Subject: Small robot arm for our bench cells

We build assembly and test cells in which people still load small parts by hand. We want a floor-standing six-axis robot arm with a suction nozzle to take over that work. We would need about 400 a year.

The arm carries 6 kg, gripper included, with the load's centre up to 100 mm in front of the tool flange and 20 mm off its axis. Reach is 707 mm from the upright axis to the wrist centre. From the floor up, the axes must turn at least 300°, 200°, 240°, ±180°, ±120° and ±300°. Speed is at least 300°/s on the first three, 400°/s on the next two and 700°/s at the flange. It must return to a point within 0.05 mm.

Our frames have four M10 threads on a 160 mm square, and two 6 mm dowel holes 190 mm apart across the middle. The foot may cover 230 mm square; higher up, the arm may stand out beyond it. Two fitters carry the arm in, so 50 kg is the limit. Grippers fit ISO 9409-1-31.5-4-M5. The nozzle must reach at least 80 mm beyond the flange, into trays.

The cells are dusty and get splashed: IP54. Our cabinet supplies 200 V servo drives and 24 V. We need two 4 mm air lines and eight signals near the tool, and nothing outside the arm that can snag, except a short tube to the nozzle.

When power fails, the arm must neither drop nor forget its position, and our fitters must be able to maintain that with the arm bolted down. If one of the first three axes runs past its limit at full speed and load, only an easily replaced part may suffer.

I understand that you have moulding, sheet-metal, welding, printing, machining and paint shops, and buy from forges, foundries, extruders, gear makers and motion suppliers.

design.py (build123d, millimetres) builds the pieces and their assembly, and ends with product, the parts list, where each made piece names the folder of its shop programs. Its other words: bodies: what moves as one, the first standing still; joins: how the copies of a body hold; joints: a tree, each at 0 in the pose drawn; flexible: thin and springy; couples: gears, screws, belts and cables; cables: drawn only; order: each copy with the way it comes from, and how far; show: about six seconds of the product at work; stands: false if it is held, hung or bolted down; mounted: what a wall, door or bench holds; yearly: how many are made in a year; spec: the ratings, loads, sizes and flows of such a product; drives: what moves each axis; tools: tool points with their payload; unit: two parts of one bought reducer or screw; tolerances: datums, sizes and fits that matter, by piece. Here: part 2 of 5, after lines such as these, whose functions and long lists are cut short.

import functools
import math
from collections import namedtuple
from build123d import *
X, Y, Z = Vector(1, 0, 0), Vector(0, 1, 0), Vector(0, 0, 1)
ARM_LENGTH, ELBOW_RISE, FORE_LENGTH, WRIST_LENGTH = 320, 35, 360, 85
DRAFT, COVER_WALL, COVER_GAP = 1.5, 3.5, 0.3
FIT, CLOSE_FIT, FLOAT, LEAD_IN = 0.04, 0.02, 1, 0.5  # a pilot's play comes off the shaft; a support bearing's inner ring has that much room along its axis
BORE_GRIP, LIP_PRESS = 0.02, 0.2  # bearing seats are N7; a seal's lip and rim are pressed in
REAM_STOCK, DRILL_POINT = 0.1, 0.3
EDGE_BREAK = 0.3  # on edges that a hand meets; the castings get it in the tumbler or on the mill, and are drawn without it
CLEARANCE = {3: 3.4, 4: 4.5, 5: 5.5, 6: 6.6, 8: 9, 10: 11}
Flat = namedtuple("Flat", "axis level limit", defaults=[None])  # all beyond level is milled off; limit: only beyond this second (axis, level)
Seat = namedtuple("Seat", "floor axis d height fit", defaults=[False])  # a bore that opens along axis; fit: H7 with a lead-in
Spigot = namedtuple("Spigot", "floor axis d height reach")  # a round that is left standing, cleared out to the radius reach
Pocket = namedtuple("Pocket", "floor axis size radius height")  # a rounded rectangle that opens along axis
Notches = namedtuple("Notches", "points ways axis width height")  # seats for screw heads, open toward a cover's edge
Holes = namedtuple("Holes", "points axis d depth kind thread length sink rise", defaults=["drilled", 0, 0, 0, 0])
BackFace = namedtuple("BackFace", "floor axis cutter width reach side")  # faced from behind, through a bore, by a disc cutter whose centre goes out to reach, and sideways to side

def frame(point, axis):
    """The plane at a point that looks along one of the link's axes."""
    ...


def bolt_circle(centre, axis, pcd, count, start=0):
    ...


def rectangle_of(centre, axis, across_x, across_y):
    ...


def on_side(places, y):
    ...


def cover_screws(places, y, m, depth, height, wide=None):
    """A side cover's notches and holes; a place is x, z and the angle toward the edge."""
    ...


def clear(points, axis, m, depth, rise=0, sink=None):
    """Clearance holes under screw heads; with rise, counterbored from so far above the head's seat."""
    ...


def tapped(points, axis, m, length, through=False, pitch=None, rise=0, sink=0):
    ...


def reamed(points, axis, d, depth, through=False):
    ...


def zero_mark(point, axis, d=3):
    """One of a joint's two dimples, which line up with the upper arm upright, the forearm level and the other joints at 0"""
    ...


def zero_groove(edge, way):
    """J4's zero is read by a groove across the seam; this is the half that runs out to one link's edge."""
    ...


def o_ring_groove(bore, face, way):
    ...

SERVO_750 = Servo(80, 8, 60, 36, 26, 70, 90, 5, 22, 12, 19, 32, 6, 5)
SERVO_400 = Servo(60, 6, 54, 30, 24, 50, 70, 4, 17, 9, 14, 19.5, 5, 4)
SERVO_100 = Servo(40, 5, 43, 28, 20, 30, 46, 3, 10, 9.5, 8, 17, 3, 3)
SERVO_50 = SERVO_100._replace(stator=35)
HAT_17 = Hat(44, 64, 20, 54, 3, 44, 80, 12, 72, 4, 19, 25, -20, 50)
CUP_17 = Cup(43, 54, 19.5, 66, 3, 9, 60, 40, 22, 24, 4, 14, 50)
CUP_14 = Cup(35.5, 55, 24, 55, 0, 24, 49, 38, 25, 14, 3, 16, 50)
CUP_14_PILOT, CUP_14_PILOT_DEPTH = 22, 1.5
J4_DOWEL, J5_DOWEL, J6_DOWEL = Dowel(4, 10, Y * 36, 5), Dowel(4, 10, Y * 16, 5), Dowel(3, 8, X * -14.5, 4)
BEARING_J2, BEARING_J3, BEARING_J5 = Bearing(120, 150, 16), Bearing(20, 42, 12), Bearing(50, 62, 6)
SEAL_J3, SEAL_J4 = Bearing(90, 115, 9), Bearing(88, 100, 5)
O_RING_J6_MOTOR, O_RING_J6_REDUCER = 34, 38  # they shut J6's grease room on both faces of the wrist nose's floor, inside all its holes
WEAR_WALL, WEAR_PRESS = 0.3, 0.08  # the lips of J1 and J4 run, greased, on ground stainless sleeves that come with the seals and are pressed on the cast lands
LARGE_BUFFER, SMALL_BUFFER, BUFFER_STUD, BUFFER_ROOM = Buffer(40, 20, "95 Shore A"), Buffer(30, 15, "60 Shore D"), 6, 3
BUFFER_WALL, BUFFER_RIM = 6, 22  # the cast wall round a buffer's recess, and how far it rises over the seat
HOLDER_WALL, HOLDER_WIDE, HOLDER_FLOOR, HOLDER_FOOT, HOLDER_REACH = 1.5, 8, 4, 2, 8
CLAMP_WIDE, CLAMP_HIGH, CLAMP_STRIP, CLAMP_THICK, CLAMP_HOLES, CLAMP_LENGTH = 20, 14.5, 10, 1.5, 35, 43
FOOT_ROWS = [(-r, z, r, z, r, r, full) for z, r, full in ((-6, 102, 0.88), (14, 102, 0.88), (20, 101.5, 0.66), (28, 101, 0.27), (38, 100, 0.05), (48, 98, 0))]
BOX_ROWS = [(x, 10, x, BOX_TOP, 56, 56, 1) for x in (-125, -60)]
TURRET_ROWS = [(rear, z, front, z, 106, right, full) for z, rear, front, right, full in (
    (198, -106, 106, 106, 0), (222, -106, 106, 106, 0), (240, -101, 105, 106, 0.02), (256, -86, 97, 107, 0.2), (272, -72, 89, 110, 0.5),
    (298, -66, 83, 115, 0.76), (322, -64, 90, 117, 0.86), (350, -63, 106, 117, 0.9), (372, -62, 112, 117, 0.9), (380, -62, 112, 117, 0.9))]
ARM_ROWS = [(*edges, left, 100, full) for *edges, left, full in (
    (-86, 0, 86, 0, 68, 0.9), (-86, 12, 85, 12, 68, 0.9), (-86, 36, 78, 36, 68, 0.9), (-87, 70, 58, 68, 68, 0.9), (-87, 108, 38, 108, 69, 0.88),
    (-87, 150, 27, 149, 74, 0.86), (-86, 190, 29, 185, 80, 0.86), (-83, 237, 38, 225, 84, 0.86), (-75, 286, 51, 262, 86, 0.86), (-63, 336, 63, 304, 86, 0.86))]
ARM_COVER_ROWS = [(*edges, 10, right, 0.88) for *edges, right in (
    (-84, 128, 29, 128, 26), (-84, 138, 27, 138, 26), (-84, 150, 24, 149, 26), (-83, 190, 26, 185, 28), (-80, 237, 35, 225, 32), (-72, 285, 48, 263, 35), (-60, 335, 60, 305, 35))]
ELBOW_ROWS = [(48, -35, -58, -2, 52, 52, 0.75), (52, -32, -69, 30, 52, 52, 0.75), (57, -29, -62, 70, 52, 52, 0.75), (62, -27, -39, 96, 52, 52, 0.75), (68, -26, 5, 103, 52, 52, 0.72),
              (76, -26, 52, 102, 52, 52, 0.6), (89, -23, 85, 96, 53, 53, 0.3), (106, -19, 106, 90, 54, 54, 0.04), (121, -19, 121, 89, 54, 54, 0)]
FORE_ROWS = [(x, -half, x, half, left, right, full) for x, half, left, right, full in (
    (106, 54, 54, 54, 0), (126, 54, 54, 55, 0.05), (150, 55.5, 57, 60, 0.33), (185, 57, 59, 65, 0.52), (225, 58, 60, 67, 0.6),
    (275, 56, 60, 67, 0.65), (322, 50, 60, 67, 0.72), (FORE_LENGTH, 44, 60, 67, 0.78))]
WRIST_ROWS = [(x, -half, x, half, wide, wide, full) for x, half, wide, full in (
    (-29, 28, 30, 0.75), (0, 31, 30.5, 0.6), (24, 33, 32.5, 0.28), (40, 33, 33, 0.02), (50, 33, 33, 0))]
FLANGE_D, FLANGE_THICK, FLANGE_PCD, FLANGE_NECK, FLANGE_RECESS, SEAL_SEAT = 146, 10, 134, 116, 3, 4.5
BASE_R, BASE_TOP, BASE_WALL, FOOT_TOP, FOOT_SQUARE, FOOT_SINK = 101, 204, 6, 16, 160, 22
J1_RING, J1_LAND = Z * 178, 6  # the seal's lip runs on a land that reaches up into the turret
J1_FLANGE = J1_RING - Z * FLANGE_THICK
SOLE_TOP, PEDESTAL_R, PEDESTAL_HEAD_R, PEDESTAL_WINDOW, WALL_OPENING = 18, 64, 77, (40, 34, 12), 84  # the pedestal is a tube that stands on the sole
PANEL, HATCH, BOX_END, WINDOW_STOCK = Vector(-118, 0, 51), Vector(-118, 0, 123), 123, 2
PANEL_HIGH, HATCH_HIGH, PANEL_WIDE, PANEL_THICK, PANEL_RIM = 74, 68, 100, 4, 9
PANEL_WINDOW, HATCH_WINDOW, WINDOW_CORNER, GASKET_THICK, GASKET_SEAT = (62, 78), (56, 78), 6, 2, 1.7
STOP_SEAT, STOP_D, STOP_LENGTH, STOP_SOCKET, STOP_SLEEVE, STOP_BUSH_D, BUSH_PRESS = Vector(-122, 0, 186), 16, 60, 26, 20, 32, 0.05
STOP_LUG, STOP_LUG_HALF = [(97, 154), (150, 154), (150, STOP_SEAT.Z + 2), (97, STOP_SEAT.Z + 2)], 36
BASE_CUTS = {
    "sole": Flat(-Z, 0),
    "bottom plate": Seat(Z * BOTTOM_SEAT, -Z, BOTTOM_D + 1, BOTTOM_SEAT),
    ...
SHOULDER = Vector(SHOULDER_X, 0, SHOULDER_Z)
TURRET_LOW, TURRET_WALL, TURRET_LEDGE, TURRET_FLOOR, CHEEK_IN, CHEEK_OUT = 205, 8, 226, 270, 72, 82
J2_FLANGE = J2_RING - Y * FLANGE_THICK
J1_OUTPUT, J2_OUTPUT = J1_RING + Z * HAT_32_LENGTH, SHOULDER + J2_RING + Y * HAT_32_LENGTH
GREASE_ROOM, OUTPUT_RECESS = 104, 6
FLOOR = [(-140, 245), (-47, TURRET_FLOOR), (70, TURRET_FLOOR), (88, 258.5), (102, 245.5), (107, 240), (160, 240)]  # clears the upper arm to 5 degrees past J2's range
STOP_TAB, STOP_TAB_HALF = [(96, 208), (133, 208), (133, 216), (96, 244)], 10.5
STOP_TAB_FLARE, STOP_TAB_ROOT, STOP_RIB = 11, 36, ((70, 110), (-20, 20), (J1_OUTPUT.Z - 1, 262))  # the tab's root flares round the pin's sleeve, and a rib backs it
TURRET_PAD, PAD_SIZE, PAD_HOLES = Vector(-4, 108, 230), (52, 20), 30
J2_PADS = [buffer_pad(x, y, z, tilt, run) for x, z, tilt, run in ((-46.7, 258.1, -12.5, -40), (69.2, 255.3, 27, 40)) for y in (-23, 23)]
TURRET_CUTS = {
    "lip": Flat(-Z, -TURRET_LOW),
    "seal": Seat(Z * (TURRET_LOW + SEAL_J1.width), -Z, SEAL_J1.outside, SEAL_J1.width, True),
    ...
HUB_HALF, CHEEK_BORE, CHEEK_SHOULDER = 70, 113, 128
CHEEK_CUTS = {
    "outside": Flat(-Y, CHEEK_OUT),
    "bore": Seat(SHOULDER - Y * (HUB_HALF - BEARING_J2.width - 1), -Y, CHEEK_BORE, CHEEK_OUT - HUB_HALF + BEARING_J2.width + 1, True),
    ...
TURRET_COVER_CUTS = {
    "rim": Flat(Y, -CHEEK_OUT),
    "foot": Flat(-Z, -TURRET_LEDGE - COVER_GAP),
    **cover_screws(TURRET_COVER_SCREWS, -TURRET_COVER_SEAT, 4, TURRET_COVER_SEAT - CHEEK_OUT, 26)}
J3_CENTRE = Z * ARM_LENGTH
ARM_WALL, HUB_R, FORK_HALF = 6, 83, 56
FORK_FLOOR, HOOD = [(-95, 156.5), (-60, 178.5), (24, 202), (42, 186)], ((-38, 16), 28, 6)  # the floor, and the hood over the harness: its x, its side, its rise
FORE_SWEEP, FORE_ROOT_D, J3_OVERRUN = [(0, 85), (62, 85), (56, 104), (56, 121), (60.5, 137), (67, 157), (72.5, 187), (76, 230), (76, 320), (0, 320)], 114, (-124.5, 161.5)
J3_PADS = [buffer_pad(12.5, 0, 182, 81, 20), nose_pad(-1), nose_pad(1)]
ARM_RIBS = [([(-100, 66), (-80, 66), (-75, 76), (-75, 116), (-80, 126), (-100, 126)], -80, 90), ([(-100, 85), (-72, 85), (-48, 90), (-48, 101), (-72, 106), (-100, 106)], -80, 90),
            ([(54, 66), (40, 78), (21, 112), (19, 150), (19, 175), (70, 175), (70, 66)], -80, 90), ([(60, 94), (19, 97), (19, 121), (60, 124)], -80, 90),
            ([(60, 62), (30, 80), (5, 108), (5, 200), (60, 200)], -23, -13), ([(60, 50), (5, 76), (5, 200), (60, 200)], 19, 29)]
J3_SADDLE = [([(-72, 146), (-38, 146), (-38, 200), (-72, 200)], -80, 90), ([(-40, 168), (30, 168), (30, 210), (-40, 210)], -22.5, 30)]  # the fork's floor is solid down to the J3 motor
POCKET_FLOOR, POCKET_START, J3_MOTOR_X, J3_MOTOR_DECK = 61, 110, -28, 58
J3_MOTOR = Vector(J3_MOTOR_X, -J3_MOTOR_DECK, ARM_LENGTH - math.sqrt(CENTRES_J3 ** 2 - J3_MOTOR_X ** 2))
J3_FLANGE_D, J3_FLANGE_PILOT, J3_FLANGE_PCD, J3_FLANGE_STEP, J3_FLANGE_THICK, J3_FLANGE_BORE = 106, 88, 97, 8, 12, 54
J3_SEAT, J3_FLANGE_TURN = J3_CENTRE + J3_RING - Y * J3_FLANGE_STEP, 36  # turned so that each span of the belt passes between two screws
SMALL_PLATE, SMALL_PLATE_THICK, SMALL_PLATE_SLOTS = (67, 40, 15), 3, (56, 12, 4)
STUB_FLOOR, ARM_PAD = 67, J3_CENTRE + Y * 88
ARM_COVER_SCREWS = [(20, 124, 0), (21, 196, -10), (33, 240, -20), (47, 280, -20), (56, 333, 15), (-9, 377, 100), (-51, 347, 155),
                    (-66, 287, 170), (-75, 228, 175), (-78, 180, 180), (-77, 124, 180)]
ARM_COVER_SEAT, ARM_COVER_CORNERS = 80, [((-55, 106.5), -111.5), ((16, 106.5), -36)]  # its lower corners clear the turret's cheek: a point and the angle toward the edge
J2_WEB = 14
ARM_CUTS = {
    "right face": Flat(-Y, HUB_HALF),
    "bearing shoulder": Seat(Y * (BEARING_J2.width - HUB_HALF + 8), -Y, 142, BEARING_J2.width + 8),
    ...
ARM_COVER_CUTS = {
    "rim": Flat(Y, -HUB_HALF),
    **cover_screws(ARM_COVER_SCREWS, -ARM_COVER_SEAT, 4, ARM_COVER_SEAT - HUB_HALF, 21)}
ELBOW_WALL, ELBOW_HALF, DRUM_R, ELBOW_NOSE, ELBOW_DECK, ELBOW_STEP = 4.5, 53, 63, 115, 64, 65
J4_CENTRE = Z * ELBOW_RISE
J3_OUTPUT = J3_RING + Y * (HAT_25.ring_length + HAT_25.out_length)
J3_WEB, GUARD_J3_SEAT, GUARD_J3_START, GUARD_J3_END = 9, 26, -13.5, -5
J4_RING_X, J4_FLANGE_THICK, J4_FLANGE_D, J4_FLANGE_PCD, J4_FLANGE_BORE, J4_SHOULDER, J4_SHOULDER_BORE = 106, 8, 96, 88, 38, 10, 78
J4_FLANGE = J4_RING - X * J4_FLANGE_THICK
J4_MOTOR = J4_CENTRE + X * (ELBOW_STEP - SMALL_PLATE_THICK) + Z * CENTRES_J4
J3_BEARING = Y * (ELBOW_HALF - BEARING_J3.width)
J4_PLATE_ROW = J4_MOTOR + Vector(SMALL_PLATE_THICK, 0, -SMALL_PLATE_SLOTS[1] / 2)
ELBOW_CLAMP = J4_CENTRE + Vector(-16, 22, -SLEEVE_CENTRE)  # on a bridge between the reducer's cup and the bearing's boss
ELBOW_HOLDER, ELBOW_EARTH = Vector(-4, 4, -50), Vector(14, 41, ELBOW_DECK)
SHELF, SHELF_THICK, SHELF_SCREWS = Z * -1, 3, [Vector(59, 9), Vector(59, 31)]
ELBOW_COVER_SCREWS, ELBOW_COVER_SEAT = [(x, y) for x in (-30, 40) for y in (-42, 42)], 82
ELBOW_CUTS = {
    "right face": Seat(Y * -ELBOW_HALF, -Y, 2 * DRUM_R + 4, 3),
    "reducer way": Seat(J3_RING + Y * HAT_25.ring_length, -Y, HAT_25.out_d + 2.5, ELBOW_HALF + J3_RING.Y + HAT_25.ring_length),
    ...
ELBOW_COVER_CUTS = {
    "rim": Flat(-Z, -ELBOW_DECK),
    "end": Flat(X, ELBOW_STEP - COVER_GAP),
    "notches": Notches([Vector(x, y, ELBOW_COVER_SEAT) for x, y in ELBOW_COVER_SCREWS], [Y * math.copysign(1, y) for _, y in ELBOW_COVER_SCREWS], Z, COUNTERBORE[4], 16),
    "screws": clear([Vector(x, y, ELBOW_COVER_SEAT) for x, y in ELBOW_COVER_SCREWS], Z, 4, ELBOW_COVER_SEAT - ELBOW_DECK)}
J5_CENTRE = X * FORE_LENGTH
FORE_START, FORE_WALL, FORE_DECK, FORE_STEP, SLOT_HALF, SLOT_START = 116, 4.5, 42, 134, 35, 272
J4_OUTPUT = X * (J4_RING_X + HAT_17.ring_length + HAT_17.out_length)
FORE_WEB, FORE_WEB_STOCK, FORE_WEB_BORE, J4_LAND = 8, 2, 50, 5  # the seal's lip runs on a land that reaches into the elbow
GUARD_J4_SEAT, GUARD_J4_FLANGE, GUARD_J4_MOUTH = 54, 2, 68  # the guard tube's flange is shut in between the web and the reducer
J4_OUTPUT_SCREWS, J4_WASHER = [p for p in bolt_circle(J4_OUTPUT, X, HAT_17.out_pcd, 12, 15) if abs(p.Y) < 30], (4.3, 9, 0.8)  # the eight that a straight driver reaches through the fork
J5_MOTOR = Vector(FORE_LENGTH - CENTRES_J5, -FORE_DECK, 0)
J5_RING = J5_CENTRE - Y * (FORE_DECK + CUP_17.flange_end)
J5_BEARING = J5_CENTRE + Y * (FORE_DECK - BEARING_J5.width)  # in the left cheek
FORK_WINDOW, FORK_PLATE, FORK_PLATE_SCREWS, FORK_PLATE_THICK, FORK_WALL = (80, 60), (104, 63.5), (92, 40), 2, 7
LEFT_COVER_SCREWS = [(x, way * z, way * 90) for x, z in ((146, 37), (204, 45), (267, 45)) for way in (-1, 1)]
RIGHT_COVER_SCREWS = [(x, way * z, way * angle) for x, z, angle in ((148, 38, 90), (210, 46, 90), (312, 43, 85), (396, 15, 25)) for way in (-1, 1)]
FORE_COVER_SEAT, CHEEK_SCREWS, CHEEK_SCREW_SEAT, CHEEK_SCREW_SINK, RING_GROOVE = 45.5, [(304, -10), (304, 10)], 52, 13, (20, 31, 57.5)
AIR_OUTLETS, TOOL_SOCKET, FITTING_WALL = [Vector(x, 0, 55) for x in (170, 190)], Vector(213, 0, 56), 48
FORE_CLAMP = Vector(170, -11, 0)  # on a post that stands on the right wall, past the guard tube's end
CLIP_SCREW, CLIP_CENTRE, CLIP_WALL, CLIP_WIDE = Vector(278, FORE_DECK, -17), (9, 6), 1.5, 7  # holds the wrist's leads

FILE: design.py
FORE_EARTH = Vector(188, -SLOT_HALF, -22)
# A cast collar rings the fittings on the top, within the turning forearm's sweep. Rim and root: middle, tilt, length and width
COLLAR_RIM, COLLAR_ROOT = (Vector(192.5, 0, 68.2), -7.1, 77, 34), (Vector(196, 0, 50), 0, 102, 60)
COLLAR_ROOM, COLLAR_FLOOR, COLLAR_DRAIN = (69, 26), 58.5, Vector(201, 13, 58.2)
# The wrist's leads wind on a printed drum under the left cover, between its floor and a relief in the cover
WRIST_DRUM, WRIST_DRUM_D, WRIST_DRUM_FLOOR, WRIST_HUB, WRIST_HUB_HIGH = Y * (FORE_DECK + 0.5), 66, 2.5, 25, 9
WRIST_DRUM_TOP, WRIST_WINDOW, WRIST_TIE_ANGLE, SMALL_TIE = WRIST_DRUM.Y + WRIST_DRUM_FLOOR + WRIST_HUB_HIGH, (205, 335), 190, (2.5, 1)
FORE_CUTS = {
    "collar": Flat(-X, J4_LAND - FORE_START),
    "seal land": Spigot(X * FORE_START, -X, SEAL_J4.bore - 2 * WEAR_WALL + WEAR_PRESS, J4_LAND, 57),
    "J4 seat": Seat(J4_OUTPUT, -X, HAT_17.out_d, J4_OUTPUT.X - FORE_START + J4_LAND, True),
    "guard tube": Seat(J4_OUTPUT + X * GUARD_J4_FLANGE, -X, GUARD_J4_SEAT, GUARD_J4_FLANGE),
    "web bore": Seat(J4_OUTPUT + X * (FORE_WEB + FORE_WEB_STOCK + 1), -X, FORE_WEB_BORE, FORE_WEB + FORE_WEB_STOCK + 1 - GUARD_J4_FLANGE),
    "screw seats": BackFace(J4_OUTPUT + X * FORE_WEB, X, 46, 4, 18.2, 11.5),
    "dowel": reamed([frame(J4_OUTPUT, X).from_local_coords(J4_DOWEL.place)], -X, J4_DOWEL.d, J4_DOWEL.length - J4_DOWEL.depth + 0.5),
    "J4 screws": clear(J4_OUTPUT_SCREWS, -X, 4, FORE_WEB),
    "right deck": Flat(-Y, FORE_DECK, (X, FORE_STEP)),
    "J5 bore": Seat(J5_CENTRE - Y * (SLOT_HALF - 2), -Y, CUP_17.body_d, FORE_DECK - SLOT_HALF + 2, True),
    "J5 screws": tapped(bolt_circle(J5_CENTRE - Y * FORE_DECK, -Y, CUP_17.pcd, 8), -Y, 3, FORE_DECK - SLOT_HALF, through=True),
    "plate screws": tapped(rectangle_of(J5_MOTOR, -Y, *SMALL_PLATE_SLOTS[1::-1]), -Y, 4, FORE_DECK - SLOT_HALF, through=True),
    "clamp screws": tapped([FORE_CLAMP + Z * (way * CLAMP_HOLES / 2) for way in (-1, 1)], Y, 3, 6),
    "right cover screws": tapped(on_side(RIGHT_COVER_SCREWS[:4], -FORE_DECK), -Y, 3, 7.5),
    "right cheek screws": tapped(on_side(RIGHT_COVER_SCREWS[4:], -FORE_DECK), -Y, 3, FORE_DECK - SLOT_HALF, through=True),
    "left deck": Flat(Y, FORE_DECK, (X, FORE_STEP)),
    "bearing shoulder": Seat(J5_CENTRE + Y * (SLOT_HALF - 2), Y, BEARING_J5.outside - 3, FORE_DECK - SLOT_HALF + 2),
    "bearing seat": Seat(J5_BEARING, Y, BEARING_J5.outside - BORE_GRIP, BEARING_J5.width, True),
    "earth": tapped([FORE_EARTH], Y, 4, FORE_DECK - SLOT_HALF, through=True),
    "clip screw": tapped([CLIP_SCREW], Y, 3, FORE_DECK - SLOT_HALF, through=True),
    "left cover screws": tapped(on_side(LEFT_COVER_SCREWS, FORE_DECK), Y, 3, 7.5),
    "left cheek screws": tapped(on_side(CHEEK_SCREWS, FORE_DECK), Y, 6, FORE_DECK - SLOT_HALF, through=True),
    "zero mark": zero_groove(Vector(FORE_START, 54, 0), -X),
    "J5 zero mark": zero_mark(J5_CENTRE + Vector(42.3, -38.5, 0), X, 2),
    "air": tapped(AIR_OUTLETS, Z, 8, AIR_OUTLETS[0].Z - FITTING_WALL, through=True, pitch=1, rise=3, sink=15),
    "socket": tapped([TOOL_SOCKET], Z, 12, TOOL_SOCKET.Z - FITTING_WALL, through=True, pitch=1, rise=3, sink=19),
    "collar drains": Notches([COLLAR_DRAIN, COLLAR_DRAIN - Y * (2 * COLLAR_DRAIN.Y)], [Y, -Y], Z, 5, 13),
    "fork plate": tapped(rectangle_of(X * SLOT_START, X, *FORK_PLATE_SCREWS), X, 3, FORK_WALL, through=True)}
LEFT_COVER_CUTS = {
    "rim": Flat(-Y, -FORE_DECK),
    "relief": Seat(J5_CENTRE + Y * (WRIST_DRUM_TOP + 0.5), -Y, WRIST_DRUM_D, 8),
    "tie relief": Seat(J5_CENTRE + Y * (WRIST_DRUM_TOP + 2), -Y, WRIST_HUB + 12, 1.5),
    "end": Flat(-X, -FORE_STEP - COVER_GAP),
    **cover_screws(LEFT_COVER_SCREWS, FORE_COVER_SEAT, 3, FORE_COVER_SEAT - FORE_DECK, 13, 9),
    "cheek screws": clear(on_side(CHEEK_SCREWS, CHEEK_SCREW_SEAT), Y, 6, CHEEK_SCREW_SEAT - FORE_DECK, rise=8, sink=CHEEK_SCREW_SINK)}
RIGHT_COVER_CUTS = {
    "rim": Flat(Y, -FORE_DECK),
    "relief": Seat(J5_CENTRE - Y * (FORE_DECK + 10), Y, CUP_17.flange_d + 1, 10),
    "end": Flat(-X, -FORE_STEP - COVER_GAP),
    **cover_screws(RIGHT_COVER_SCREWS, -FORE_COVER_SEAT, 3, FORE_COVER_SEAT - FORE_DECK, 20)}
GUARD_J4_HEAD = J4_OUTPUT.X + GUARD_J4_FLANGE
GUARD_J4_PROFILE = [(7.5, GUARD_J4_MOUTH, LEAD_IN), (8.75, GUARD_J4_MOUTH), (8.75, J4_OUTPUT.X), ((GUARD_J4_SEAT - FIT) / 2, J4_OUTPUT.X),
                    ((GUARD_J4_SEAT - FIT) / 2, GUARD_J4_HEAD, LEAD_IN), (7.5, GUARD_J4_HEAD, 1)]

# ---------------------------------------------------------------- wrist, flange and nozzle
WRIST_LEFT, WRIST_RIGHT, WRIST_FRONT, WRIST_CORE, WRIST_BOSS_R = 33, 31, 44.5, 42, 27
J6_MOTOR_X, J6_RING_X, NOSE_END, NOSE_PILOT, NOSE_ROOT_D, NOSE_TIP_D, END_RING_D, END_RING_END = 43, 49, 76, 58, 66, 62, 61, 82
J5_OUTPUT = Y * (J5_RING.Y + CUP_17.length)
# The trunnion is a cup that turns with the wrist and floats in the cheek's bearing. Its floor has the wrist's earth tag, and a slot for the J6 leads
TRUNNION_PILOT, TRUNNION_BORE, TRUNNION_FLOOR, TRUNNION_SCREWS, TRUNNION_SINK, WRIST_EARTH = 33, 30, 4, (20, 35), 3.2, Vector(-5, 2, WRIST_LEFT)
WRIST_CUTS = {
    "front": Flat(X, WRIST_FRONT),
    "nose seat": Seat(X * J6_MOTOR_X, X, NOSE_PILOT, WRIST_FRONT - J6_MOTOR_X, True),
    "nose screws": tapped(bolt_circle(X * J6_MOTOR_X, X, CUP_14.pcd, 4), X, 3, 7.5),
    "right face": Seat(Y * -WRIST_RIGHT, -Y, 2 * WRIST_BOSS_R + 4, 3),
    "J5 seat": Seat(J5_OUTPUT, -Y, CUP_17.out_d, WRIST_RIGHT + J5_OUTPUT.Y, True),
    "left face": Seat(Y * WRIST_LEFT, Y, 2 * WRIST_BOSS_R + 4, 2),
    "trunnion bore": Seat(Y * (WRIST_CORE / 2 - 1), Y, TRUNNION_PILOT, WRIST_LEFT + 1 - WRIST_CORE / 2, True),
    "trunnion screws": tapped(rectangle_of(Y * WRIST_LEFT, Y, *TRUNNION_SCREWS), Y, 3, 7),
    "dowel": reamed([frame(J5_OUTPUT, Y).from_local_coords(J5_DOWEL.place)], -Y, J5_DOWEL.d, 1 - J5_OUTPUT.Y - WRIST_CORE / 2, through=True),  # right through the pocket's rounded corner
    "J5 screws": clear(bolt_circle(J5_OUTPUT + Y * 3, Y, CUP_17.out_pcd, 6), Y, 4, 3, rise=5, sink=7.5)}
TRUNNION_PROFILE = [(0, WRIST_LEFT - TRUNNION_FLOOR), ((TRUNNION_PILOT - CLOSE_FIT) / 2, WRIST_LEFT - TRUNNION_FLOOR, LEAD_IN), ((TRUNNION_PILOT - CLOSE_FIT) / 2, WRIST_LEFT),
                    ((BEARING_J5.bore - CLOSE_FIT) / 2, WRIST_LEFT, LEAD_IN), ((BEARING_J5.bore - CLOSE_FIT) / 2, WRIST_DRUM.Y, 0.3),
                    (TRUNNION_BORE / 2, WRIST_DRUM.Y, 1), (TRUNNION_BORE / 2, WRIST_LEFT), (0, WRIST_LEFT)]
TRUNNION_CUTS = {
    "slot": Pocket(Vector(0, -8.2, WRIST_LEFT - TRUNNION_FLOOR - 1), Z, (21, 9), 4, TRUNNION_FLOOR + 1),
    "screws": clear(rectangle_of(Z * (WRIST_DRUM.Y - TRUNNION_SINK), Z, *TRUNNION_SCREWS), Z, 3, WRIST_DRUM.Y - TRUNNION_SINK - WRIST_LEFT, rise=TRUNNION_SINK, sink=6),
    "drum screws": tapped(bolt_circle(Z * WRIST_DRUM.Y, Z, 40.5, 2, 90), Z, 3, WRIST_DRUM.Y - WRIST_LEFT, through=True),
    "earth": tapped([WRIST_EARTH], Z, 4, TRUNNION_FLOOR, through=True)}
WRIST_DRUM_SCREWS = Holes([p + Z * WRIST_DRUM_FLOOR for p in TRUNNION_CUTS["drum screws"].points], Z, CLEARANCE[3], WRIST_DRUM_FLOOR, "countersunk", sink=6.72)
NOSE_PROFILE = [(SERVO_50.pilot / 2, J6_MOTOR_X, LEAD_IN), ((NOSE_PILOT - FIT) / 2, J6_MOTOR_X, LEAD_IN), ((NOSE_PILOT - FIT) / 2, WRIST_FRONT + 0.1), (NOSE_ROOT_D / 2, WRIST_FRONT + 0.1, EDGE_BREAK),
                (NOSE_TIP_D / 2, NOSE_END, EDGE_BREAK), (CUP_14.body_d / 2, NOSE_END, LEAD_IN), (CUP_14.body_d / 2, J6_RING_X), (SERVO_50.pilot / 2, J6_RING_X)]
NOSE_CUTS = {
    "reducer": clear(bolt_circle(Z * J6_MOTOR_X, -Z, CUP_14.pcd, 4), -Z, 3, J6_RING_X - J6_MOTOR_X),
    "motor": tapped(bolt_circle(Z * J6_MOTOR_X, -Z, SERVO_50.pcd, 4, 45), -Z, 3, J6_RING_X - J6_MOTOR_X, through=True)}
NOSE_GROOVE = o_ring_groove(O_RING_J6_MOTOR, J6_MOTOR_X, 1)  # under the motor's flange
NOSE_MARK = zero_mark(Vector(0, 32.8, J6_RING_X - 1), Y, 2)
J6_MARK = 22.5  # the dimples in the faces of end ring and tool flange lie at this angle
END_RING_START, END_RING_SEAT = J6_RING_X + CUP_14.body_end, 77
END_RING_PROFILE = [(20.5, END_RING_START, 0.3), ((CUP_14.body_d - FIT) / 2, END_RING_START, LEAD_IN), ((CUP_14.body_d - FIT) / 2, NOSE_END + 0.2),
                    (END_RING_D / 2, NOSE_END + 0.2), (END_RING_D / 2, END_RING_END, 0.8), (20.5, END_RING_END)]
END_RING_CUTS = {
    "screws": clear(bolt_circle(Z * END_RING_SEAT, Z, CUP_14.pcd, 4), Z, 3, END_RING_SEAT - END_RING_START, rise=END_RING_END - END_RING_SEAT, sink=6),
    "zero mark": zero_mark(Vector(23, 0, END_RING_END).rotate(Axis.Z, J6_MARK), Z, 2)}

# Tool flange to ISO 9409-1-31.5-4-M5; z = 0 is its face
TOOL_RIM, TOOL_RECESS, TOOL_RECESS_DEPTH, TOOL_PCD, TOOL_PIN = 40, 20, 7, 31.5, 5
TOOL_BACK = J6_RING_X + CUP_14.length - WRIST_LENGTH
TOOL_FLANGE_PROFILE = [(0, TOOL_BACK - 1.3), ((CUP_14_PILOT - FIT) / 2, TOOL_BACK - 1.3, LEAD_IN), ((CUP_14_PILOT - FIT) / 2, TOOL_BACK), (TOOL_RIM / 2, TOOL_BACK, LEAD_IN),
                       (TOOL_RIM / 2, 0, LEAD_IN), (TOOL_RECESS / 2, 0, LEAD_IN), (TOOL_RECESS / 2, -TOOL_RECESS_DEPTH), (0, -TOOL_RECESS_DEPTH)]
TOOL_FLANGE_CUTS = {
    "reducer": clear(bolt_circle(Z * -TOOL_RECESS_DEPTH, Z, CUP_14.out_pcd, 6), Z, 3, 1.3 - TOOL_BACK - TOOL_RECESS_DEPTH),
    "tool": tapped(bolt_circle(Vector(), Z, TOOL_PCD, 4, 45), Z, 5, -TOOL_BACK, through=True),
    "pin": reamed([X * (TOOL_PCD / 2)], Z, TOOL_PIN, -TOOL_BACK, through=True),
    "zero mark": zero_mark((X * 17.5).rotate(Axis.Z, J6_MARK), Z, 2),
    "dowel": reamed([J6_DOWEL.place + Z * TOOL_BACK], -Z, J6_DOWEL.d, J6_DOWEL.length - J6_DOWEL.depth + 0.5)}
PIN_POSITION = 0.02  # the zone of a dowel's hole about the pilot beside it, which has FIT of play
NOZZLE_PLATE_D, NOZZLE_PLATE_TOP, BRACKET_SCREWS = 57, 6, [Vector(-2, -9), Vector(-2, 9)]
NOZZLE_RECESS = TOOL_RIM + FIT  # the rim keeps the standard's size, so this pilot has its play in the recess
NOZZLE_PLATE_PROFILE = [(NOZZLE_RECESS / 2, -2, LEAD_IN), (NOZZLE_PLATE_D / 2, -2, LEAD_IN), (NOZZLE_PLATE_D / 2, NOZZLE_PLATE_TOP, LEAD_IN), (0, NOZZLE_PLATE_TOP), (0, 0), (NOZZLE_RECESS / 2, 0)]
NOZZLE_PLATE_CUTS = {
    "flange": Holes(bolt_circle(Z * NOZZLE_PLATE_TOP, Z, TOOL_PCD, 4, 45), Z, CLEARANCE[5], NOZZLE_PLATE_TOP, "countersunk", sink=11.2),
    "pin": reamed([Vector(TOOL_PCD / 2, 0, NOZZLE_PLATE_TOP)], Z, TOOL_PIN, NOZZLE_PLATE_TOP, through=True),
    "bracket": tapped([p + Z * NOZZLE_PLATE_TOP for p in BRACKET_SCREWS], Z, 3, NOZZLE_PLATE_TOP, through=True)}
BRACKET_WIDE, BRACKET_THICK, BRACKET_BACK, BRACKET_TIP, BRACKET_END, BRACKET_ACCESS, NOZZLE_TIP, NOZZLE_PORT = 28, 3, -16, 9, 55, 6, 108, 94


# ================================================================ forms
def quarters(row):
    """The four quarters of a section, from its right side round by the second edge; they lean in from the parting by the draft."""
    x0, z0, x1, z1, left, right, full = row
    middle, half = Vector(x0 + x1, 0, z0 + z1) / 2, Vector(x1 - x0, 0, z1 - z0) / 2
    a, b, c = (circle + (square - circle) * full for circle, square in ((0.3314, 0.85), (0.6314, 0.99), (0.8657, 1)))
    lean = math.tan(math.radians(DRAFT)) * min(1, 3 * full) / half.length
    poles = ((1, 0), (1, a), (c, b), (b, c), (a, 1), (0, 1))
    return [Edge.make_bezier(*[middle + half * (way * u * (1 - lean * abs(wide) * v)) + Y * (wide * v) for u, v in poles][::turn])
            for way, wide, turn in ((1, -right, -1), (1, left, 1), (-1, left, -1), (-1, -right, 1))]


def even(rows, pitch):
    """Rows at even steps, on curves that pass through the given ones and never overshoot them."""
    steps = [max(math.dist(a[:2], b[:2]), math.dist(a[2:4], b[2:4])) for a, b in zip(rows, rows[1:])]
    rates = [[(v - u) / h for u, v in zip(a, b)] for a, b, h in zip(rows, rows[1:], steps)]
    slopes = [rates[0], *([2 * p * q / (p + q) if p * q > 0 else 0 for p, q in zip(a, b)] for a, b in zip(rates, rates[1:])), rates[-1]]
    count, out = max(round(sum(steps) / pitch), 1), []
    for i in range(count + 1):
        s, k = i * sum(steps) / count, 0
        while k < len(steps) - 1 and s > steps[k]:
            s, k = s - steps[k], k + 1
        t, h = s / steps[k], steps[k]
        out.append([(1 + 2 * t) * (1 - t) ** 2 * a + t * (1 - t) ** 2 * h * p + t * t * (3 - 2 * t) * b + t * t * (t - 1) * h * q
                    for a, b, p, q in zip(rows[k], rows[k + 1], slopes[k], slopes[k + 1])])
    return out


def inset(rows, wall):
    """The rows of the room inside a wall."""
    out = []
    for k, row in enumerate(rows):
        before, after = rows[max(k - 1, 0)], rows[min(k + 1, len(rows) - 1)]
        across, edges = Vector(row[2] - row[0], row[3] - row[1]).normalized(), []
        for i, way in ((0, 1), (2, -1)):
            run = Vector(after[i] - before[i], after[i + 1] - before[i + 1]).normalized()
            step = across * (way * wall / (abs(run.cross(across).Z) if 0 < k < len(rows) - 1 else 1))
            edges += [row[i] + step.X, row[i + 1] + step.Y]
        out.append((*edges, row[4] - wall, row[5] - wall, row[6]))
    return out


def body(rows, wall=0, start=None, end=None, pitch=20):
    """A smooth solid through rows, or the room inside it. An end is cut square, or closed by a "barrel" about Y or a "roll" about its own row."""
    rows = even(inset(rows, wall) if wall else rows, pitch)
    solid, caps = Solid.make_loft([Wire(quarters(row)) for row in rows]), []
    for row, inner, how in ((rows[0], rows[1], start), (rows[-1], rows[-2], end)):
        if how:
            edges = quarters(row)
            first, second = edges[:2] if how == "barrel" else (edges[3], edges[0])
            pivot = Axis(first @ 0, second @ 1 - first @ 0)
            outward = Vector(row[0] - inner[0], 0, row[1] - inner[1])
            if pivot.direction.cross(first @ 1 - first @ 0).dot(outward) < 0:
                pivot = pivot.reverse()
            caps.append(Solid.revolve(Face(Wire([first, second, Edge.make_line(second @ 1, first @ 0)])), 180, pivot))
    return solid.fuse(*caps) if caps else solid


def block(x, y, z, radius=0):
    """A block between three pairs of coordinates, with rounded edges."""
    solid = Solid.make_box(x[1] - x[0], y[1] - y[0], z[1] - z[0], Plane(origin=(x[0], y[0], z[0])))
    return solid.fillet(radius, solid.edges()) if radius else solid


def rod(start, axis, d, length):
    return Solid.make_cylinder(d / 2, length, frame(start, axis))


def boss(start, axis, d, length, draft=DRAFT):
    """A cast round that narrows by its draft."""
    return Solid.make_cone(d / 2, d / 2 - length * math.tan(math.radians(draft)), length, frame(start, axis))


def drum(centre, d, left, right):
    """A cast round about Y, with draft both ways from the parting."""
    slope = math.tan(math.radians(DRAFT))
    corners = [(0, -right), (d / 2 - right * slope, -right), (d / 2, 0), (d / 2 - left * slope, left), (0, left)]
    return Solid.revolve(Face(Wire.make_polygon([centre + Vector(r, y) for r, y in corners])), 360, Axis(centre, Y))


def prism(corners, right, left, radius=0):
    """A side view's polygon (x, z), from y = right to y = left."""
    solid = Solid.extrude(Face(Wire.make_polygon([(x, right, z) for x, z in corners])), Y * (left - right))
    return solid.fillet(radius, solid.edges()) if radius else solid


def oval(length, width):
    return Face(Wire([Edge.make_line((-(length - width) / 2, -width / 2), ((length - width) / 2, -width / 2)),
                      Edge.make_three_point_arc(((length - width) / 2, -width / 2), (length / 2, 0), ((length - width) / 2, width / 2)),
                      Edge.make_line(((length - width) / 2, width / 2), (-(length - width) / 2, width / 2)),
                      Edge.make_three_point_arc((-(length - width) / 2, width / 2), (-length / 2, 0), (-(length - width) / 2, -width / 2))]))


def pad(top, depth):
    """The oval calibration pad, with 2 mm of stock on its face."""
    return Solid.make_loft([frame(top + Y * rise, Y) * oval(PAD_SIZE[0] - rise / 2, PAD_SIZE[1] - rise / 2).outer_wire() for rise in (-depth, 2)])


def beyond(axis, level, size=1200):
    return Solid.make_box(size, size, size, Plane(frame(axis * level, axis).from_local_coords((-size / 2, -size / 2)), frame(Vector(), axis).x_dir, axis))


def buffer_recess(pad):
    """A buffer's seat and the room round it."""
    plane, room = frame(pad.point, pad.axis), pad.buffer.d + BUFFER_ROOM
    outlines = [plane.offset(rise) * Pos(pad.run / 2, 0) * (oval(d + abs(pad.run), d) if pad.run else Face(Wire.make_circle(d / 2))) for rise, d in ((0, room), (25, room + 4))]
    return Solid.make_loft([outline.outer_wire() for outline in outlines])


def pair_recess(right, left):
    """The same for two buffers side by side, with no ridge between them."""
    plane, room, apart = frame((right.point + left.point) / 2, right.axis), right.buffer.d + BUFFER_ROOM, (left.point - right.point).length
    outlines = [(plane.offset(rise) * Pos(right.run / 2, 0) * Face.make_rect(d + abs(right.run), d + apart), d / 2) for rise, d in ((0, room), (25, room + 4))]
    return Solid.make_loft([outline.fillet_2d(r, outline.vertices()).outer_wire() for outline, r in outlines])


def buffer_boss(pad, thick):
    """The metal under a buffer's seat."""
    wide = pad.buffer.d + BUFFER_ROOM + 2 * BUFFER_WALL
    return Solid.extrude(frame(pad.point, pad.axis).offset(-thick) * Pos(pad.run / 2, 0) * oval(wide + 0.5 + abs(pad.run), wide), pad.axis * (thick + BUFFER_RIM))


def pair_boss(right, left, thick):
    """The same under two buffers side by side: it walls their recess off from the J1 reducer's grease room"""
    plane, wide, apart = frame((right.point + left.point) / 2, right.axis), right.buffer.d + BUFFER_ROOM + 2 * BUFFER_WALL, (left.point - right.point).length
    outline = plane.offset(-thick) * Pos(right.run / 2, 0) * Face.make_rect(wide + abs(right.run), wide + apart)
    return Solid.extrude(outline.fillet_2d(wide / 2, outline.vertices()), right.axis * (thick + BUFFER_RIM))


def chamfered(profile):
    """A turned outline (r, z), with the corners that have a third size broken by so much."""
    out = []
    for before, corner, after in zip([profile[-1], *profile], profile, [*profile[1:], profile[0]]):
        if len(corner) == 2:
            out.append(corner)
        else:
            out += [tuple(c + (n - c) * corner[2] / math.dist(corner[:2], other[:2]) for c, n in zip(corner[:2], other[:2])) for other in (before, after)]
    return out


def half_section(profile):
    return Face(Wire.make_polygon([(r, 0, z) for r, z in chamfered(profile)]))


def spun(profile, point, axis):
    return frame(point, axis) * Solid.revolve(half_section(profile), 360, Axis.Z)


def cutters(cut):
    """The solids that one machined feature takes away."""
    if isinstance(cut, Flat):
        return [beyond(cut.axis, cut.level) & beyond(*cut.limit) if cut.limit else beyond(cut.axis, cut.level)]
    if isinstance(cut, Seat):
        r, mouth = cut.d / 2, LEAD_IN * cut.fit
        side = [(r, cut.height - mouth), (r + mouth, cut.height), (r + mouth, cut.height + 0.01)] if cut.fit else [(r, cut.height)]
        return [spun([(0, 0), (r, 0), *side, (0, side[-1][1])], cut.floor, cut.axis)]
    if isinstance(cut, Spigot):
        r, top = cut.d / 2, cut.height
        end = [(r - LEAD_IN - 1, top + 1), (r, top - LEAD_IN)] if top > 3 else [(r, top + 1)]
        return [spun([(r, 0), (cut.reach, 0), (cut.reach, top + 1), *end], cut.floor, cut.axis)]
    if isinstance(cut, Pocket):
        outline = Face.make_rect(*cut.size)
        return [Solid.extrude(frame(cut.floor, cut.axis) * outline.fillet_2d(cut.radius, outline.vertices()), cut.axis * cut.height)]
    if isinstance(cut, BackFace):
        path = (Face(Wire.make_circle(cut.reach)) & Face.make_rect(3 * cut.reach, 2 * cut.side)).faces()[0]
        return [Solid.extrude(frame(cut.floor, cut.axis) * Face(path.outer_wire().offset_2d(cut.cutter / 2)), cut.axis * cut.width)]
    if isinstance(cut, Notches):
        return [Solid.extrude(Plane(p + way * 10, way, cut.axis) * oval(20 + cut.width, cut.width), cut.axis * cut.height) for p, way in zip(cut.points, cut.ways)]
    r, top = cut.d / 2, cut.rise + 1
    if cut.kind == "countersunk":
        side = [(cut.sink / 2 + 1, 1), (r, r - cut.sink / 2), (r, -cut.depth - 0.01)]
    elif cut.kind in ("tapped", "tapped flat"):
        side = [(cut.thread[0] / 2, 0), (cut.thread[0] / 2, -cut.length), (r, -cut.length), (r, -cut.depth)]
    elif cut.kind == "reamed":
        side = [(r, 0), (r, -cut.depth), (r - REAM_STOCK, -cut.depth), (r - REAM_STOCK, -cut.depth - 1)]
    else:
        r = cut.thread[0] / 2 if cut.thread else r
        side = [(r, 0), (r, -cut.depth - 0.01)]
    mouth = [] if cut.kind == "countersunk" else [(cut.sink / 2, top), (cut.sink / 2, 0)] if cut.sink else [(side[0][0], 0.01)]
    side = mouth + side[not cut.sink and cut.kind != "countersunk":]
    point = side[-1][1] - (DRILL_POINT * 2 * side[-1][0] if cut.kind in ("tapped", "reamed", "reamed to the point", "dimpled") else 0)
    return [spun([(0, side[0][1]), *side, (0, point)], p, cut.axis) for p in cut.points]


def machine(cuts):
    """Takes a piece's machined features out of the part that is being built: faces and bores, then holes."""
    for cut in cuts.values():
        if not isinstance(cut, Holes):
            add(cutters(cut), mode=Mode.SUBTRACT)
    holes = [solid for cut in cuts.values() if isinstance(cut, Holes) for solid in cutters(cut)]
    if holes:
        add(holes, mode=Mode.SUBTRACT)


# ================================================================ castings: the outer shape, the cored room, and the piece
def lug(corners, half):
    """A side view's four corners (x, z) that stand out toward +X, with draft both ways from the parting."""
    lean = half * math.tan(math.radians(2 * DRAFT))
    low, tip, nose, high = corners
    side = [(low[0], low[1] + lean), (tip[0] - lean, tip[1] + lean), (nose[0] - lean, nose[1] - lean), (high[0], high[1] - lean)]
    return Solid.make_loft([Wire.make_polygon([(x, y, z) for x, z in outline]) for y, outline in ((-half, side), (0, corners), (half, side))], ruled=True)


def stop_lug():
    return lug(STOP_LUG, STOP_LUG_HALF).rotate(Axis.Z, 180)

@functools.cache
def base_skin():
    box = body(BOX_ROWS, pitch=80) & lug([(0, 0), (BOX_END, 0), (BOX_END, 200), (0, 200)], 60).rotate(Axis.Z, 180)
    return rod(Z * 8, Z, 2 * BASE_R, BASE_TOP + J1_LAND - 1).fuse(body(FOOT_ROWS, pitch=7), box)


@functools.cache
def base_room():
    """The motor's room in the pedestal, the harness's ring round it, and the connector box"""
    inside, neck, head, top = BASE_R - BASE_WALL, FLANGE_NECK / 2, J1_FLANGE.Z + FLANGE_RECESS, BASE_TOP + J1_LAND + 9
    room = spun([(0, -8), (neck, -8), (neck, head), (PEDESTAL_HEAD_R, head), (PEDESTAL_HEAD_R, head - 21), (PEDESTAL_R, head - 40),
                 (PEDESTAL_R, SOLE_TOP, 5), (inside, SOLE_TOP, 1.5), (inside, top), (0, top)], Vector(), Z)
    windows = [block((PANEL.X - 25, PANEL.X + PANEL_RIM + 5), (WINDOW_STOCK - wide / 2, wide / 2 - WINDOW_STOCK), (z + WINDOW_STOCK - high / 2, z + high / 2 - WINDOW_STOCK), 4)
               for z, (high, wide) in ((PANEL.Z, PANEL_WINDOW), (HATCH.Z, HATCH_WINDOW))]
    box = block((PANEL.X + PANEL_RIM, -70), (-50, 50), (SOLE_TOP + 1, HATCH.Z + HATCH_WINDOW[0] / 2 + 1), 3).cut(rod(Z * WALL_OPENING, Z, 2 * inside + 10, 110))
    outline = Face.make_rect(*PEDESTAL_WINDOW[1::-1])
    plugs = Solid.extrude(frame(X * -40 + J1_FLANGE + Z * servo_plug(SERVO_750, 0).Z, -X) * outline.fillet_2d(PEDESTAL_WINDOW[2], outline.vertices()), X * -35)
    return room.fuse(*windows, box, plugs)


def make_base():
    with BuildPart() as base:
        add(base_skin())
        add(stop_lug())
        add(base_room(), mode=Mode.SUBTRACT)
        machine(BASE_CUTS)
    return base.part


@functools.cache
def turret_form(wall=0):
    return body(TURRET_ROWS, wall, end="barrel", pitch=11)


def stop_tab():
    at = math.sqrt(STOP_SEAT.X ** 2 - (STOP_TAB_HALF + STOP_SLEEVE / 2) ** 2)
    root, side = at - STOP_TAB_FLARE, STOP_TAB_HALF + STOP_TAB_FLARE
    with BuildSketch() as plan:
        with BuildLine():
            Polyline((140, 0), (140, STOP_TAB_HALF), (at, STOP_TAB_HALF))
            RadiusArc((at, STOP_TAB_HALF), (root, side), STOP_TAB_FLARE)
            Polyline((root, side), (STOP_TAB[0][0] + 1, STOP_TAB_ROOT), (STOP_TAB[0][0] + 1, 0))
            mirror(about=Plane.XZ)
        make_face()
    return lug(STOP_TAB, STOP_TAB_ROOT + 1) & Solid.extrude(Pos(0, 0, TURRET_LOW) * plan.face(), Z * 50)


@functools.cache
def turret_skin():
    return turret_form().fuse(stop_tab(), pad(TURRET_PAD, 9))


def floor_outline(lower=0):
    return [*((x - lower * x / 200, z - lower) for x, z in FLOOR), (FLOOR[-1][0], 500), (FLOOR[0][0], 500)]


@functools.cache
def turret_gap():
    """The upper arm's place between the cheeks, the buffers' seats, and the grease room behind the J2 reducer."""
    gap = prism(floor_outline(), -CHEEK_IN - 20, CHEEK_IN, 3)
    return gap.fuse(boss(SHOULDER + Y * (CHEEK_IN - 5), Y, GREASE_ROOM, 29), pair_recess(*J2_PADS[:2]), pair_recess(*J2_PADS[2:]))


@functools.cache
def turret_room():
    """Under the dome and up the left cheek's neck"""
    floor, seat = TURRET_FLOOR - TURRET_WALL, J1_OUTPUT.Z - OUTPUT_RECESS
    within = block((-120, 120), (-120, 120), (190, 292)).cut(prism(floor_outline(TURRET_WALL), -130, CHEEK_IN + TURRET_WALL))
    r = GREASE_ROOM / 2
    hub = spun([(r, seat), (77, seat), (77, seat + 25), (r + 7, seat + 33), (r + 7, floor + 5), (r, floor + 5)], Vector(), Z)
    cheek_pad = block((-120, 120), (-120, 20 - CHEEK_IN), (J1_OUTPUT.Z, 300))
    pad_boss = block((TURRET_PAD.X - 24, TURRET_PAD.X + 24), (93, 120), (TURRET_PAD.Z - 8, TURRET_PAD.Z + 8), 3)
    return (turret_form(TURRET_WALL) & within).cut(hub, cheek_pad, pad_boss, block(*STOP_RIB, 3), *(pair_boss(*pair, 16) for pair in (J2_PADS[:2], J2_PADS[2:])))


def make_turret():
    with BuildPart() as turret:
        add(turret_skin())
        add(turret_gap(), mode=Mode.SUBTRACT)
        add(turret_room(), mode=Mode.SUBTRACT)
        machine(TURRET_CUTS)
    return turret.part


@functools.cache
def cheek_skin():
    """A slice of the turret's form, with the spigot that carries the J2 support bearing."""
    plate = turret_form() & block((-120, 140), (-CHEEK_OUT - 3, 1.5 - CHEEK_IN), (215, 500))
    spigot = boss(SHOULDER - Y * CHEEK_IN, Y, CHEEK_SHOULDER + 4, 21)
    parting = SHOULDER + Y * (1.5 - CHEEK_IN)
    return plate.fuse(spigot).cut(spun([(0, -20), (CHEEK_BORE / 2 - 1.3, -20), (CHEEK_BORE / 2 - 2, 0), (CHEEK_BORE / 2 - 1, 30), (0, 30)], parting, Y))


def make_turret_cheek():
    with BuildPart() as cheek:
        add(cheek_skin())
        machine(CHEEK_CUTS)
    return cheek.part


def bossed(room, cuts, d):
    """The room under a cover, less a boss at each screw that grows out of the wall and reaches down through the rim."""
    notches, levels = cuts["notches"], ((-cuts["screws"].depth - 6, d - 0.5), (cuts["notches"].height + 4, d + 1.5))
    bosses = [Solid.make_loft([(Plane(p + way * 6 + notches.axis * rise, way, notches.axis) * oval(12 + wide, wide)).outer_wire() for rise, wide in levels], ruled=True)
              for p, way in zip(notches.points, notches.ways)]
    return room.cut(*bosses)


@functools.cache
def turret_cover_room():
    return bossed(turret_form(COVER_WALL), TURRET_COVER_CUTS, 12)


def make_turret_cover():
    with BuildPart() as cover:
        add(turret_form())
        add(turret_cover_room(), mode=Mode.SUBTRACT)
        machine(TURRET_COVER_CUTS)
    return cover.part


@functools.cache
def arm_form(wall=0):
    return body(ARM_ROWS, wall, "barrel", "barrel")


@functools.cache
def arm_skin():
    return arm_form().fuse(drum(Vector(), 2 * HUB_R, HUB_HALF + 2, 20), pad(ARM_PAD, 5))


def fork_outline(grown=0):
    return [*((x, z - grown) for x, z in FORK_FLOOR), (100, FORK_FLOOR[-1][1] + 15 - grown), (100, 420), (FORK_FLOOR[0][0], 420)]


def fork_scoops(grown=0):
    sweep = [(r + grown * (r > 0), x - grown * (x == FORE_SWEEP[0][1])) for r, x in FORE_SWEEP]
    rear, front = spun(sweep, J4_CENTRE, X), rod(J4_CENTRE + X * FORE_SWEEP[0][1], X, FORE_ROOT_D + 2 * grown, 130)
    return [Pos(J3_CENTRE) * Rot(0, angle - 90, 0) * scoop for angle, scoop in zip(J3_OVERRUN, (rear, front))]


def hood(wall=0):
    """The floor's rise over the harness, or the room under it."""
    (rear, front), side, rise = HOOD
    under = prism(fork_outline(wall - rise), -90, 0)
    return block((rear + wall, front - wall), (-80, -side - wall), (150, 230), 3).cut(under)


@functools.cache
def arm_gap():
    """The elbow's place in the fork with the buffers' seats, and a ring that lightens the left cheek."""
    ring = spun([(24, -5), (51, -5), (49, 24, 4), (25, 24, 4)], J3_CENTRE + Y * FORK_HALF, Y)
    between = block((-120, 120), (-FORK_HALF + 5, FORK_HALF - 5), (80, 230))
    gap = prism(fork_outline(), -FORK_HALF, FORK_HALF, 4).cut(hood()).fuse(ring, *(scoop & between for scoop in fork_scoops()))
    return gap.cut(*(boss(pad.point + pad.axis, -pad.axis, pad.buffer.d + 1, 20, draft) for pad, draft in zip(J3_PADS, (20, -8, -8)))).fuse(*map(buffer_recess, J3_PADS))


def cover_corners(wall=0):
    """All beyond the arm cover's lower corners, with draft."""
    ways = [(X.rotate(Axis.Y, -angle) - Y * math.tan(math.radians(2 * DRAFT))).normalized() for _, angle in ARM_COVER_CORNERS]
    return [rod(Vector(x, -HUB_HALF, z) - way * wall, way, 200, 40) for ((x, z), _), way in zip(ARM_COVER_CORNERS, ways)]


@functools.cache
def arm_pocket():
    """The belt's way under the right cover"""
    bosses = [rod(p + Y * 12, -Y, 9.5, 45) for p in on_side(ARM_COVER_SCREWS, -HUB_HALF)]
    seat = rod(J3_SEAT - Y * 2, Y, J3_FLANGE_D + 30, 10)
    return (arm_form(8) & block((-100, 100), (-110, -POCKET_FLOOR), (POCKET_START, 400))).cut(seat, *bosses, *cover_corners(COVER_WALL))


@functools.cache
def arm_room():
    """The rooms of the J2 and J3 motors, the left cheek's hollow neck, and the windows to the belt's way"""
    fork = prism(fork_outline(5.5), -110, FORK_HALF + ARM_WALL).cut(hood(5.5))
    right_wall = block((-100, 100), (-110, 9 - J3_MOTOR_DECK), (-100, 400))
    hub = spun([(FLANGE_NECK / 2, 0), (HUB_R - 1, 0), (HUB_R - 1, 70), (FLANGE_NECK / 2, 70)], Y * J2_WEB, Y)
    head = rod(J3_CENTRE, Y, 2 * 68, 100)
    bearing_ring = spun([(68, 0), (90, 0), (90, 5), (68, 3)], Y * (8 - J3_MOTOR_DECK), Y)
    half = SERVO_400.frame / 2
    motor = Solid.extrude(frame(J3_MOTOR, Y) * servo_section(SERVO_400, -2.5), Y * 140)
    under = [metal.cut(motor) for metal in (*(prism(*part) for part in J3_SADDLE), buffer_boss(J3_PADS[0], BUFFER_STUD + 2))]
    room = arm_form(ARM_WALL)
    for metal in (fork, right_wall, hub, head, bearing_ring, *fork_scoops(4.8), *under, *(prism(*rib) for rib in ARM_RIBS)):
        room = room.cut(metal)
    motor_window = block((J3_MOTOR.X - half - 1.5, J3_MOTOR.X + half + 1.5), (-HUB_HALF, -47), (J3_MOTOR.Z - half - 2, J3_MOTOR.Z + half + 2), 4)
    cable_window = hood(5.5) & block((-100, 100), (-HUB_HALF, -40), (J3_MOTOR.Z + 20, 230))
    return room.fuse(motor_window, cable_window, rod(Y * -80, Y, 136, 40), rod(Y * (J2_FLANGE.Y + 3), Y, 141, 47))


def make_upper_arm():
    with BuildPart() as arm:
        add(arm_skin())
        add(arm_gap(), mode=Mode.SUBTRACT)
        add(arm_pocket(), mode=Mode.SUBTRACT)
        add(arm_room(), mode=Mode.SUBTRACT)
        machine(ARM_CUTS)
    return arm.part


@functools.cache
def arm_cover_form(wall=0):
    return (Pos(0, 4 - HUB_HALF, 0) * body(ARM_COVER_ROWS, wall, "roll", "barrel")).cut(*cover_corners(wall))


@functools.cache
def arm_cover_room():
    return bossed(arm_cover_form(COVER_WALL), ARM_COVER_CUTS, 11)


def make_arm_cover():
    with BuildPart() as cover:
        add(arm_cover_form())
        add(arm_cover_room(), mode=Mode.SUBTRACT)
        machine(ARM_COVER_CUTS)
    return cover.part


@functools.cache
def elbow_form(wall=0):
    return body(ELBOW_ROWS, wall, pitch=13)


@functools.cache
def elbow_skin():
    return elbow_form().fuse(drum(Vector(), 2 * DRUM_R, ELBOW_HALF + 2, ELBOW_HALF + 2))


@functools.cache
def elbow_room():
    """All but the J3 reducer's cup, the bearing's boss, the J4 shoulder and the screws' lugs"""
    web = J3_OUTPUT.Y + J3_WEB
    cup = spun([(0, -60), (DRUM_R - 1, -60), (DRUM_R - 1, web, 3), (38, web), (32, GUARD_J3_END), (0, GUARD_J3_END)], Vector(), Y)
    cup = cup.cut(rod(J4_MOTOR - X * 110, X, 49, 120))
    bearing_boss = rod(J3_BEARING - Y * 4, Y, 56, 30)
    shoulder = spun([(J4_SHOULDER_BORE / 2, 0), (70, 0), (70, 50), (45, 50), (45, J4_SHOULDER + 2.5), (J4_SHOULDER_BORE / 2, J4_SHOULDER + 2.5)], J4_FLANGE - X * J4_SHOULDER, X)
    lugs = [block((x - 6.5, x + 6.5), sorted((y * 0.87, y * 1.5)), (ELBOW_DECK - 14, ELBOW_DECK + 8), 3) for x, y in ELBOW_COVER_SCREWS]
    plate_seats = [block((ELBOW_STEP - 8, J4_FLANGE.X - 14), sorted((way * 22.5, way * 60)), (J4_PLATE_ROW.Z - 7, J4_PLATE_ROW.Z + 7), 3) for way in (-1, 1)]
    lugs += [seat.cut(block((0, ELBOW_STEP + 1), (-70, 70), (0, ELBOW_DECK + 0.5)), beyond(-X, 2 - ELBOW_STEP)) for seat in plate_seats]
    lugs += [block((ELBOW_COVER_SCREWS[-1][0], J4_FLANGE.X - 4), sorted((way * 41, way * 60)), (ELBOW_DECK - 20, ELBOW_DECK + 8), 3.5) for way in (-1, 1)]
    lugs += [block((ELBOW_EARTH.X - 6.5, ELBOW_EARTH.X + 6.5), (ELBOW_EARTH.Y - 5.5, 60), (ELBOW_DECK - 14, ELBOW_DECK + 8), 3),
             block((ELBOW_HOLDER.X - 7, ELBOW_HOLDER.X + HOLDER_REACH + 7), (web - 5, ELBOW_HOLDER.Y + 10), (-DRUM_R, ELBOW_HOLDER.Z), 2),
             block((SHELF_SCREWS[0].X - 5, SHELF_SCREWS[0].X + 5), (web - 5, 60), (SHELF.Z - 12, SHELF.Z), 1.5)]
    lugs += [block((ELBOW_CLAMP.X - 7, ELBOW_CLAMP.X + 7), (web - 5, ELBOW_HALF), (ELBOW_CLAMP.Z - 10, ELBOW_CLAMP.Z), 2)]
    return elbow_form(ELBOW_WALL).fuse(rod(Y * -20, Y, 2 * DRUM_R - 11, ELBOW_HALF + 13)).cut(cup, bearing_boss, shoulder, *lugs)


def make_elbow():
    with BuildPart() as elbow:
        add(elbow_skin())
        add(elbow_room(), mode=Mode.SUBTRACT)
        machine(ELBOW_CUTS)
    return elbow.part


@functools.cache
def elbow_cover_room():
    return bossed(elbow_form(COVER_WALL), ELBOW_COVER_CUTS, 11)


def make_elbow_cover():
    with BuildPart() as cover:
        add(elbow_form())
        add(elbow_cover_room(), mode=Mode.SUBTRACT)
        machine(ELBOW_COVER_CUTS)
    return cover.part


@functools.cache
def fore_form(wall=0):
    return body(FORE_ROWS, wall, end="barrel", pitch=16)


@functools.cache
def fore_gap():
    return block((SLOT_START, 420), (-SLOT_HALF, SLOT_HALF), (-75, 75), 3)


@functools.cache
def fore_room():
    """The J5 motor's room, with a window to each side and one toward the wrist"""
    room = fore_form(FORE_WALL) & block((J4_OUTPUT.X + FORE_WEB + FORE_WEB_STOCK, SLOT_START - FORK_WALL), (-SLOT_HALF, SLOT_HALF), (-70, 70), 3)
    lugs = [block((x - 6, x + 6), sorted((way * 28, way * 45)), sorted((z * 0.88, z * 1.6)), 2) for way, screws in ((1, LEFT_COVER_SCREWS), (-1, RIGHT_COVER_SCREWS[:4])) for x, z, _ in screws]
    rib = block((AIR_OUTLETS[0].X - 12, TOOL_SOCKET.X + 14), (-13, 13), (FITTING_WALL, 70), 3)
    post = block((FORE_CLAMP.X - 6, FORE_CLAMP.X + 6), (-SLOT_HALF - 5, FORE_CLAMP.Y), (-CLAMP_HOLES / 2 - 3.3, CLAMP_HOLES / 2 + 3.3), 1)
    half = SERVO_100.frame / 2
    windows = [block((156, 258), (20, 70), (-32, 32), 8),
               block((J5_MOTOR.X - half - 3, J5_MOTOR.X + half + 3), (-75, -20), (-half - 1.5, half + 1.5), 3),
               block((SLOT_START - 20, SLOT_START + 10), (-FORK_WINDOW[1] / 2, FORK_WINDOW[1] / 2), (-FORK_WINDOW[0] / 2, FORK_WINDOW[0] / 2), 4)]
    return room.cut(rib, post, *lugs).fuse(*windows)


@functools.cache
def fitting_collar():
    """The sloping ring round the air fittings and the socket, with its cored room"""
    outlines = [(frame(middle, Z.rotate(Axis.Y, tilt)) * oval(long, wide)).outer_wire() for middle, tilt, long, wide in (COLLAR_ROOT, COLLAR_RIM)]
    room = Solid.extrude(Pos(COLLAR_RIM[0].X, 0, COLLAR_FLOOR) * oval(*COLLAR_ROOM), Z * 30)
    return Solid.make_loft(outlines).cut(room)


def make_forearm():
    with BuildPart() as forearm:
        add(fore_form())
        add(fitting_collar())
        add(fore_gap(), mode=Mode.SUBTRACT)
        add(fore_room(), mode=Mode.SUBTRACT)
        machine(FORE_CUTS)
    return forearm.part


@functools.cache
def left_cover_skin():
    inner, outer, floor = RING_GROOVE
    return fore_form().cut(spun([(inner - 2.5, floor + 5), (inner + 2, floor, 1), (outer - 3, floor, 1), (outer + 2.5, floor + 5)], J5_CENTRE, Y))


@functools.cache
def left_cover_room():
    """The wall is thicker behind the ring groove, and a boss reaches down to the cheek under the two large screws"""
    _, outer, floor = RING_GROOVE
    (x, low), (_, high) = CHEEK_SCREWS
    wide = CHEEK_SCREW_SINK + 7
    post = Solid.make_loft([(Plane((x, y, 0), Z, Y) * oval(high - low + d, d)).outer_wire() for y, d in ((FORE_DECK - 6, wide - 1), (floor + 5, wide + 1))])
    return bossed(fore_form(COVER_WALL).cut(boss(J5_CENTRE + Y * (floor + 5), -Y, 2 * outer + 8, 6.5 + COVER_WALL, 20), post), LEFT_COVER_CUTS, 12.5)


def make_left_cover():
    with BuildPart() as cover:
        add(left_cover_skin())
        add(left_cover_room(), mode=Mode.SUBTRACT)
        machine(LEFT_COVER_CUTS)
    return cover.part


@functools.cache
def right_cover_room():
    return bossed(fore_form(COVER_WALL), RIGHT_COVER_CUTS, 10)


def make_right_cover():
    with BuildPart() as cover:
        add(fore_form())
        add(right_cover_room(), mode=Mode.SUBTRACT)
        machine(RIGHT_COVER_CUTS)
    return cover.part


@functools.cache
def wrist_skin():
    return body(WRIST_ROWS, start="barrel", pitch=10).fuse(drum(Vector(), 2 * WRIST_BOSS_R, WRIST_LEFT + 2, WRIST_RIGHT + 3))
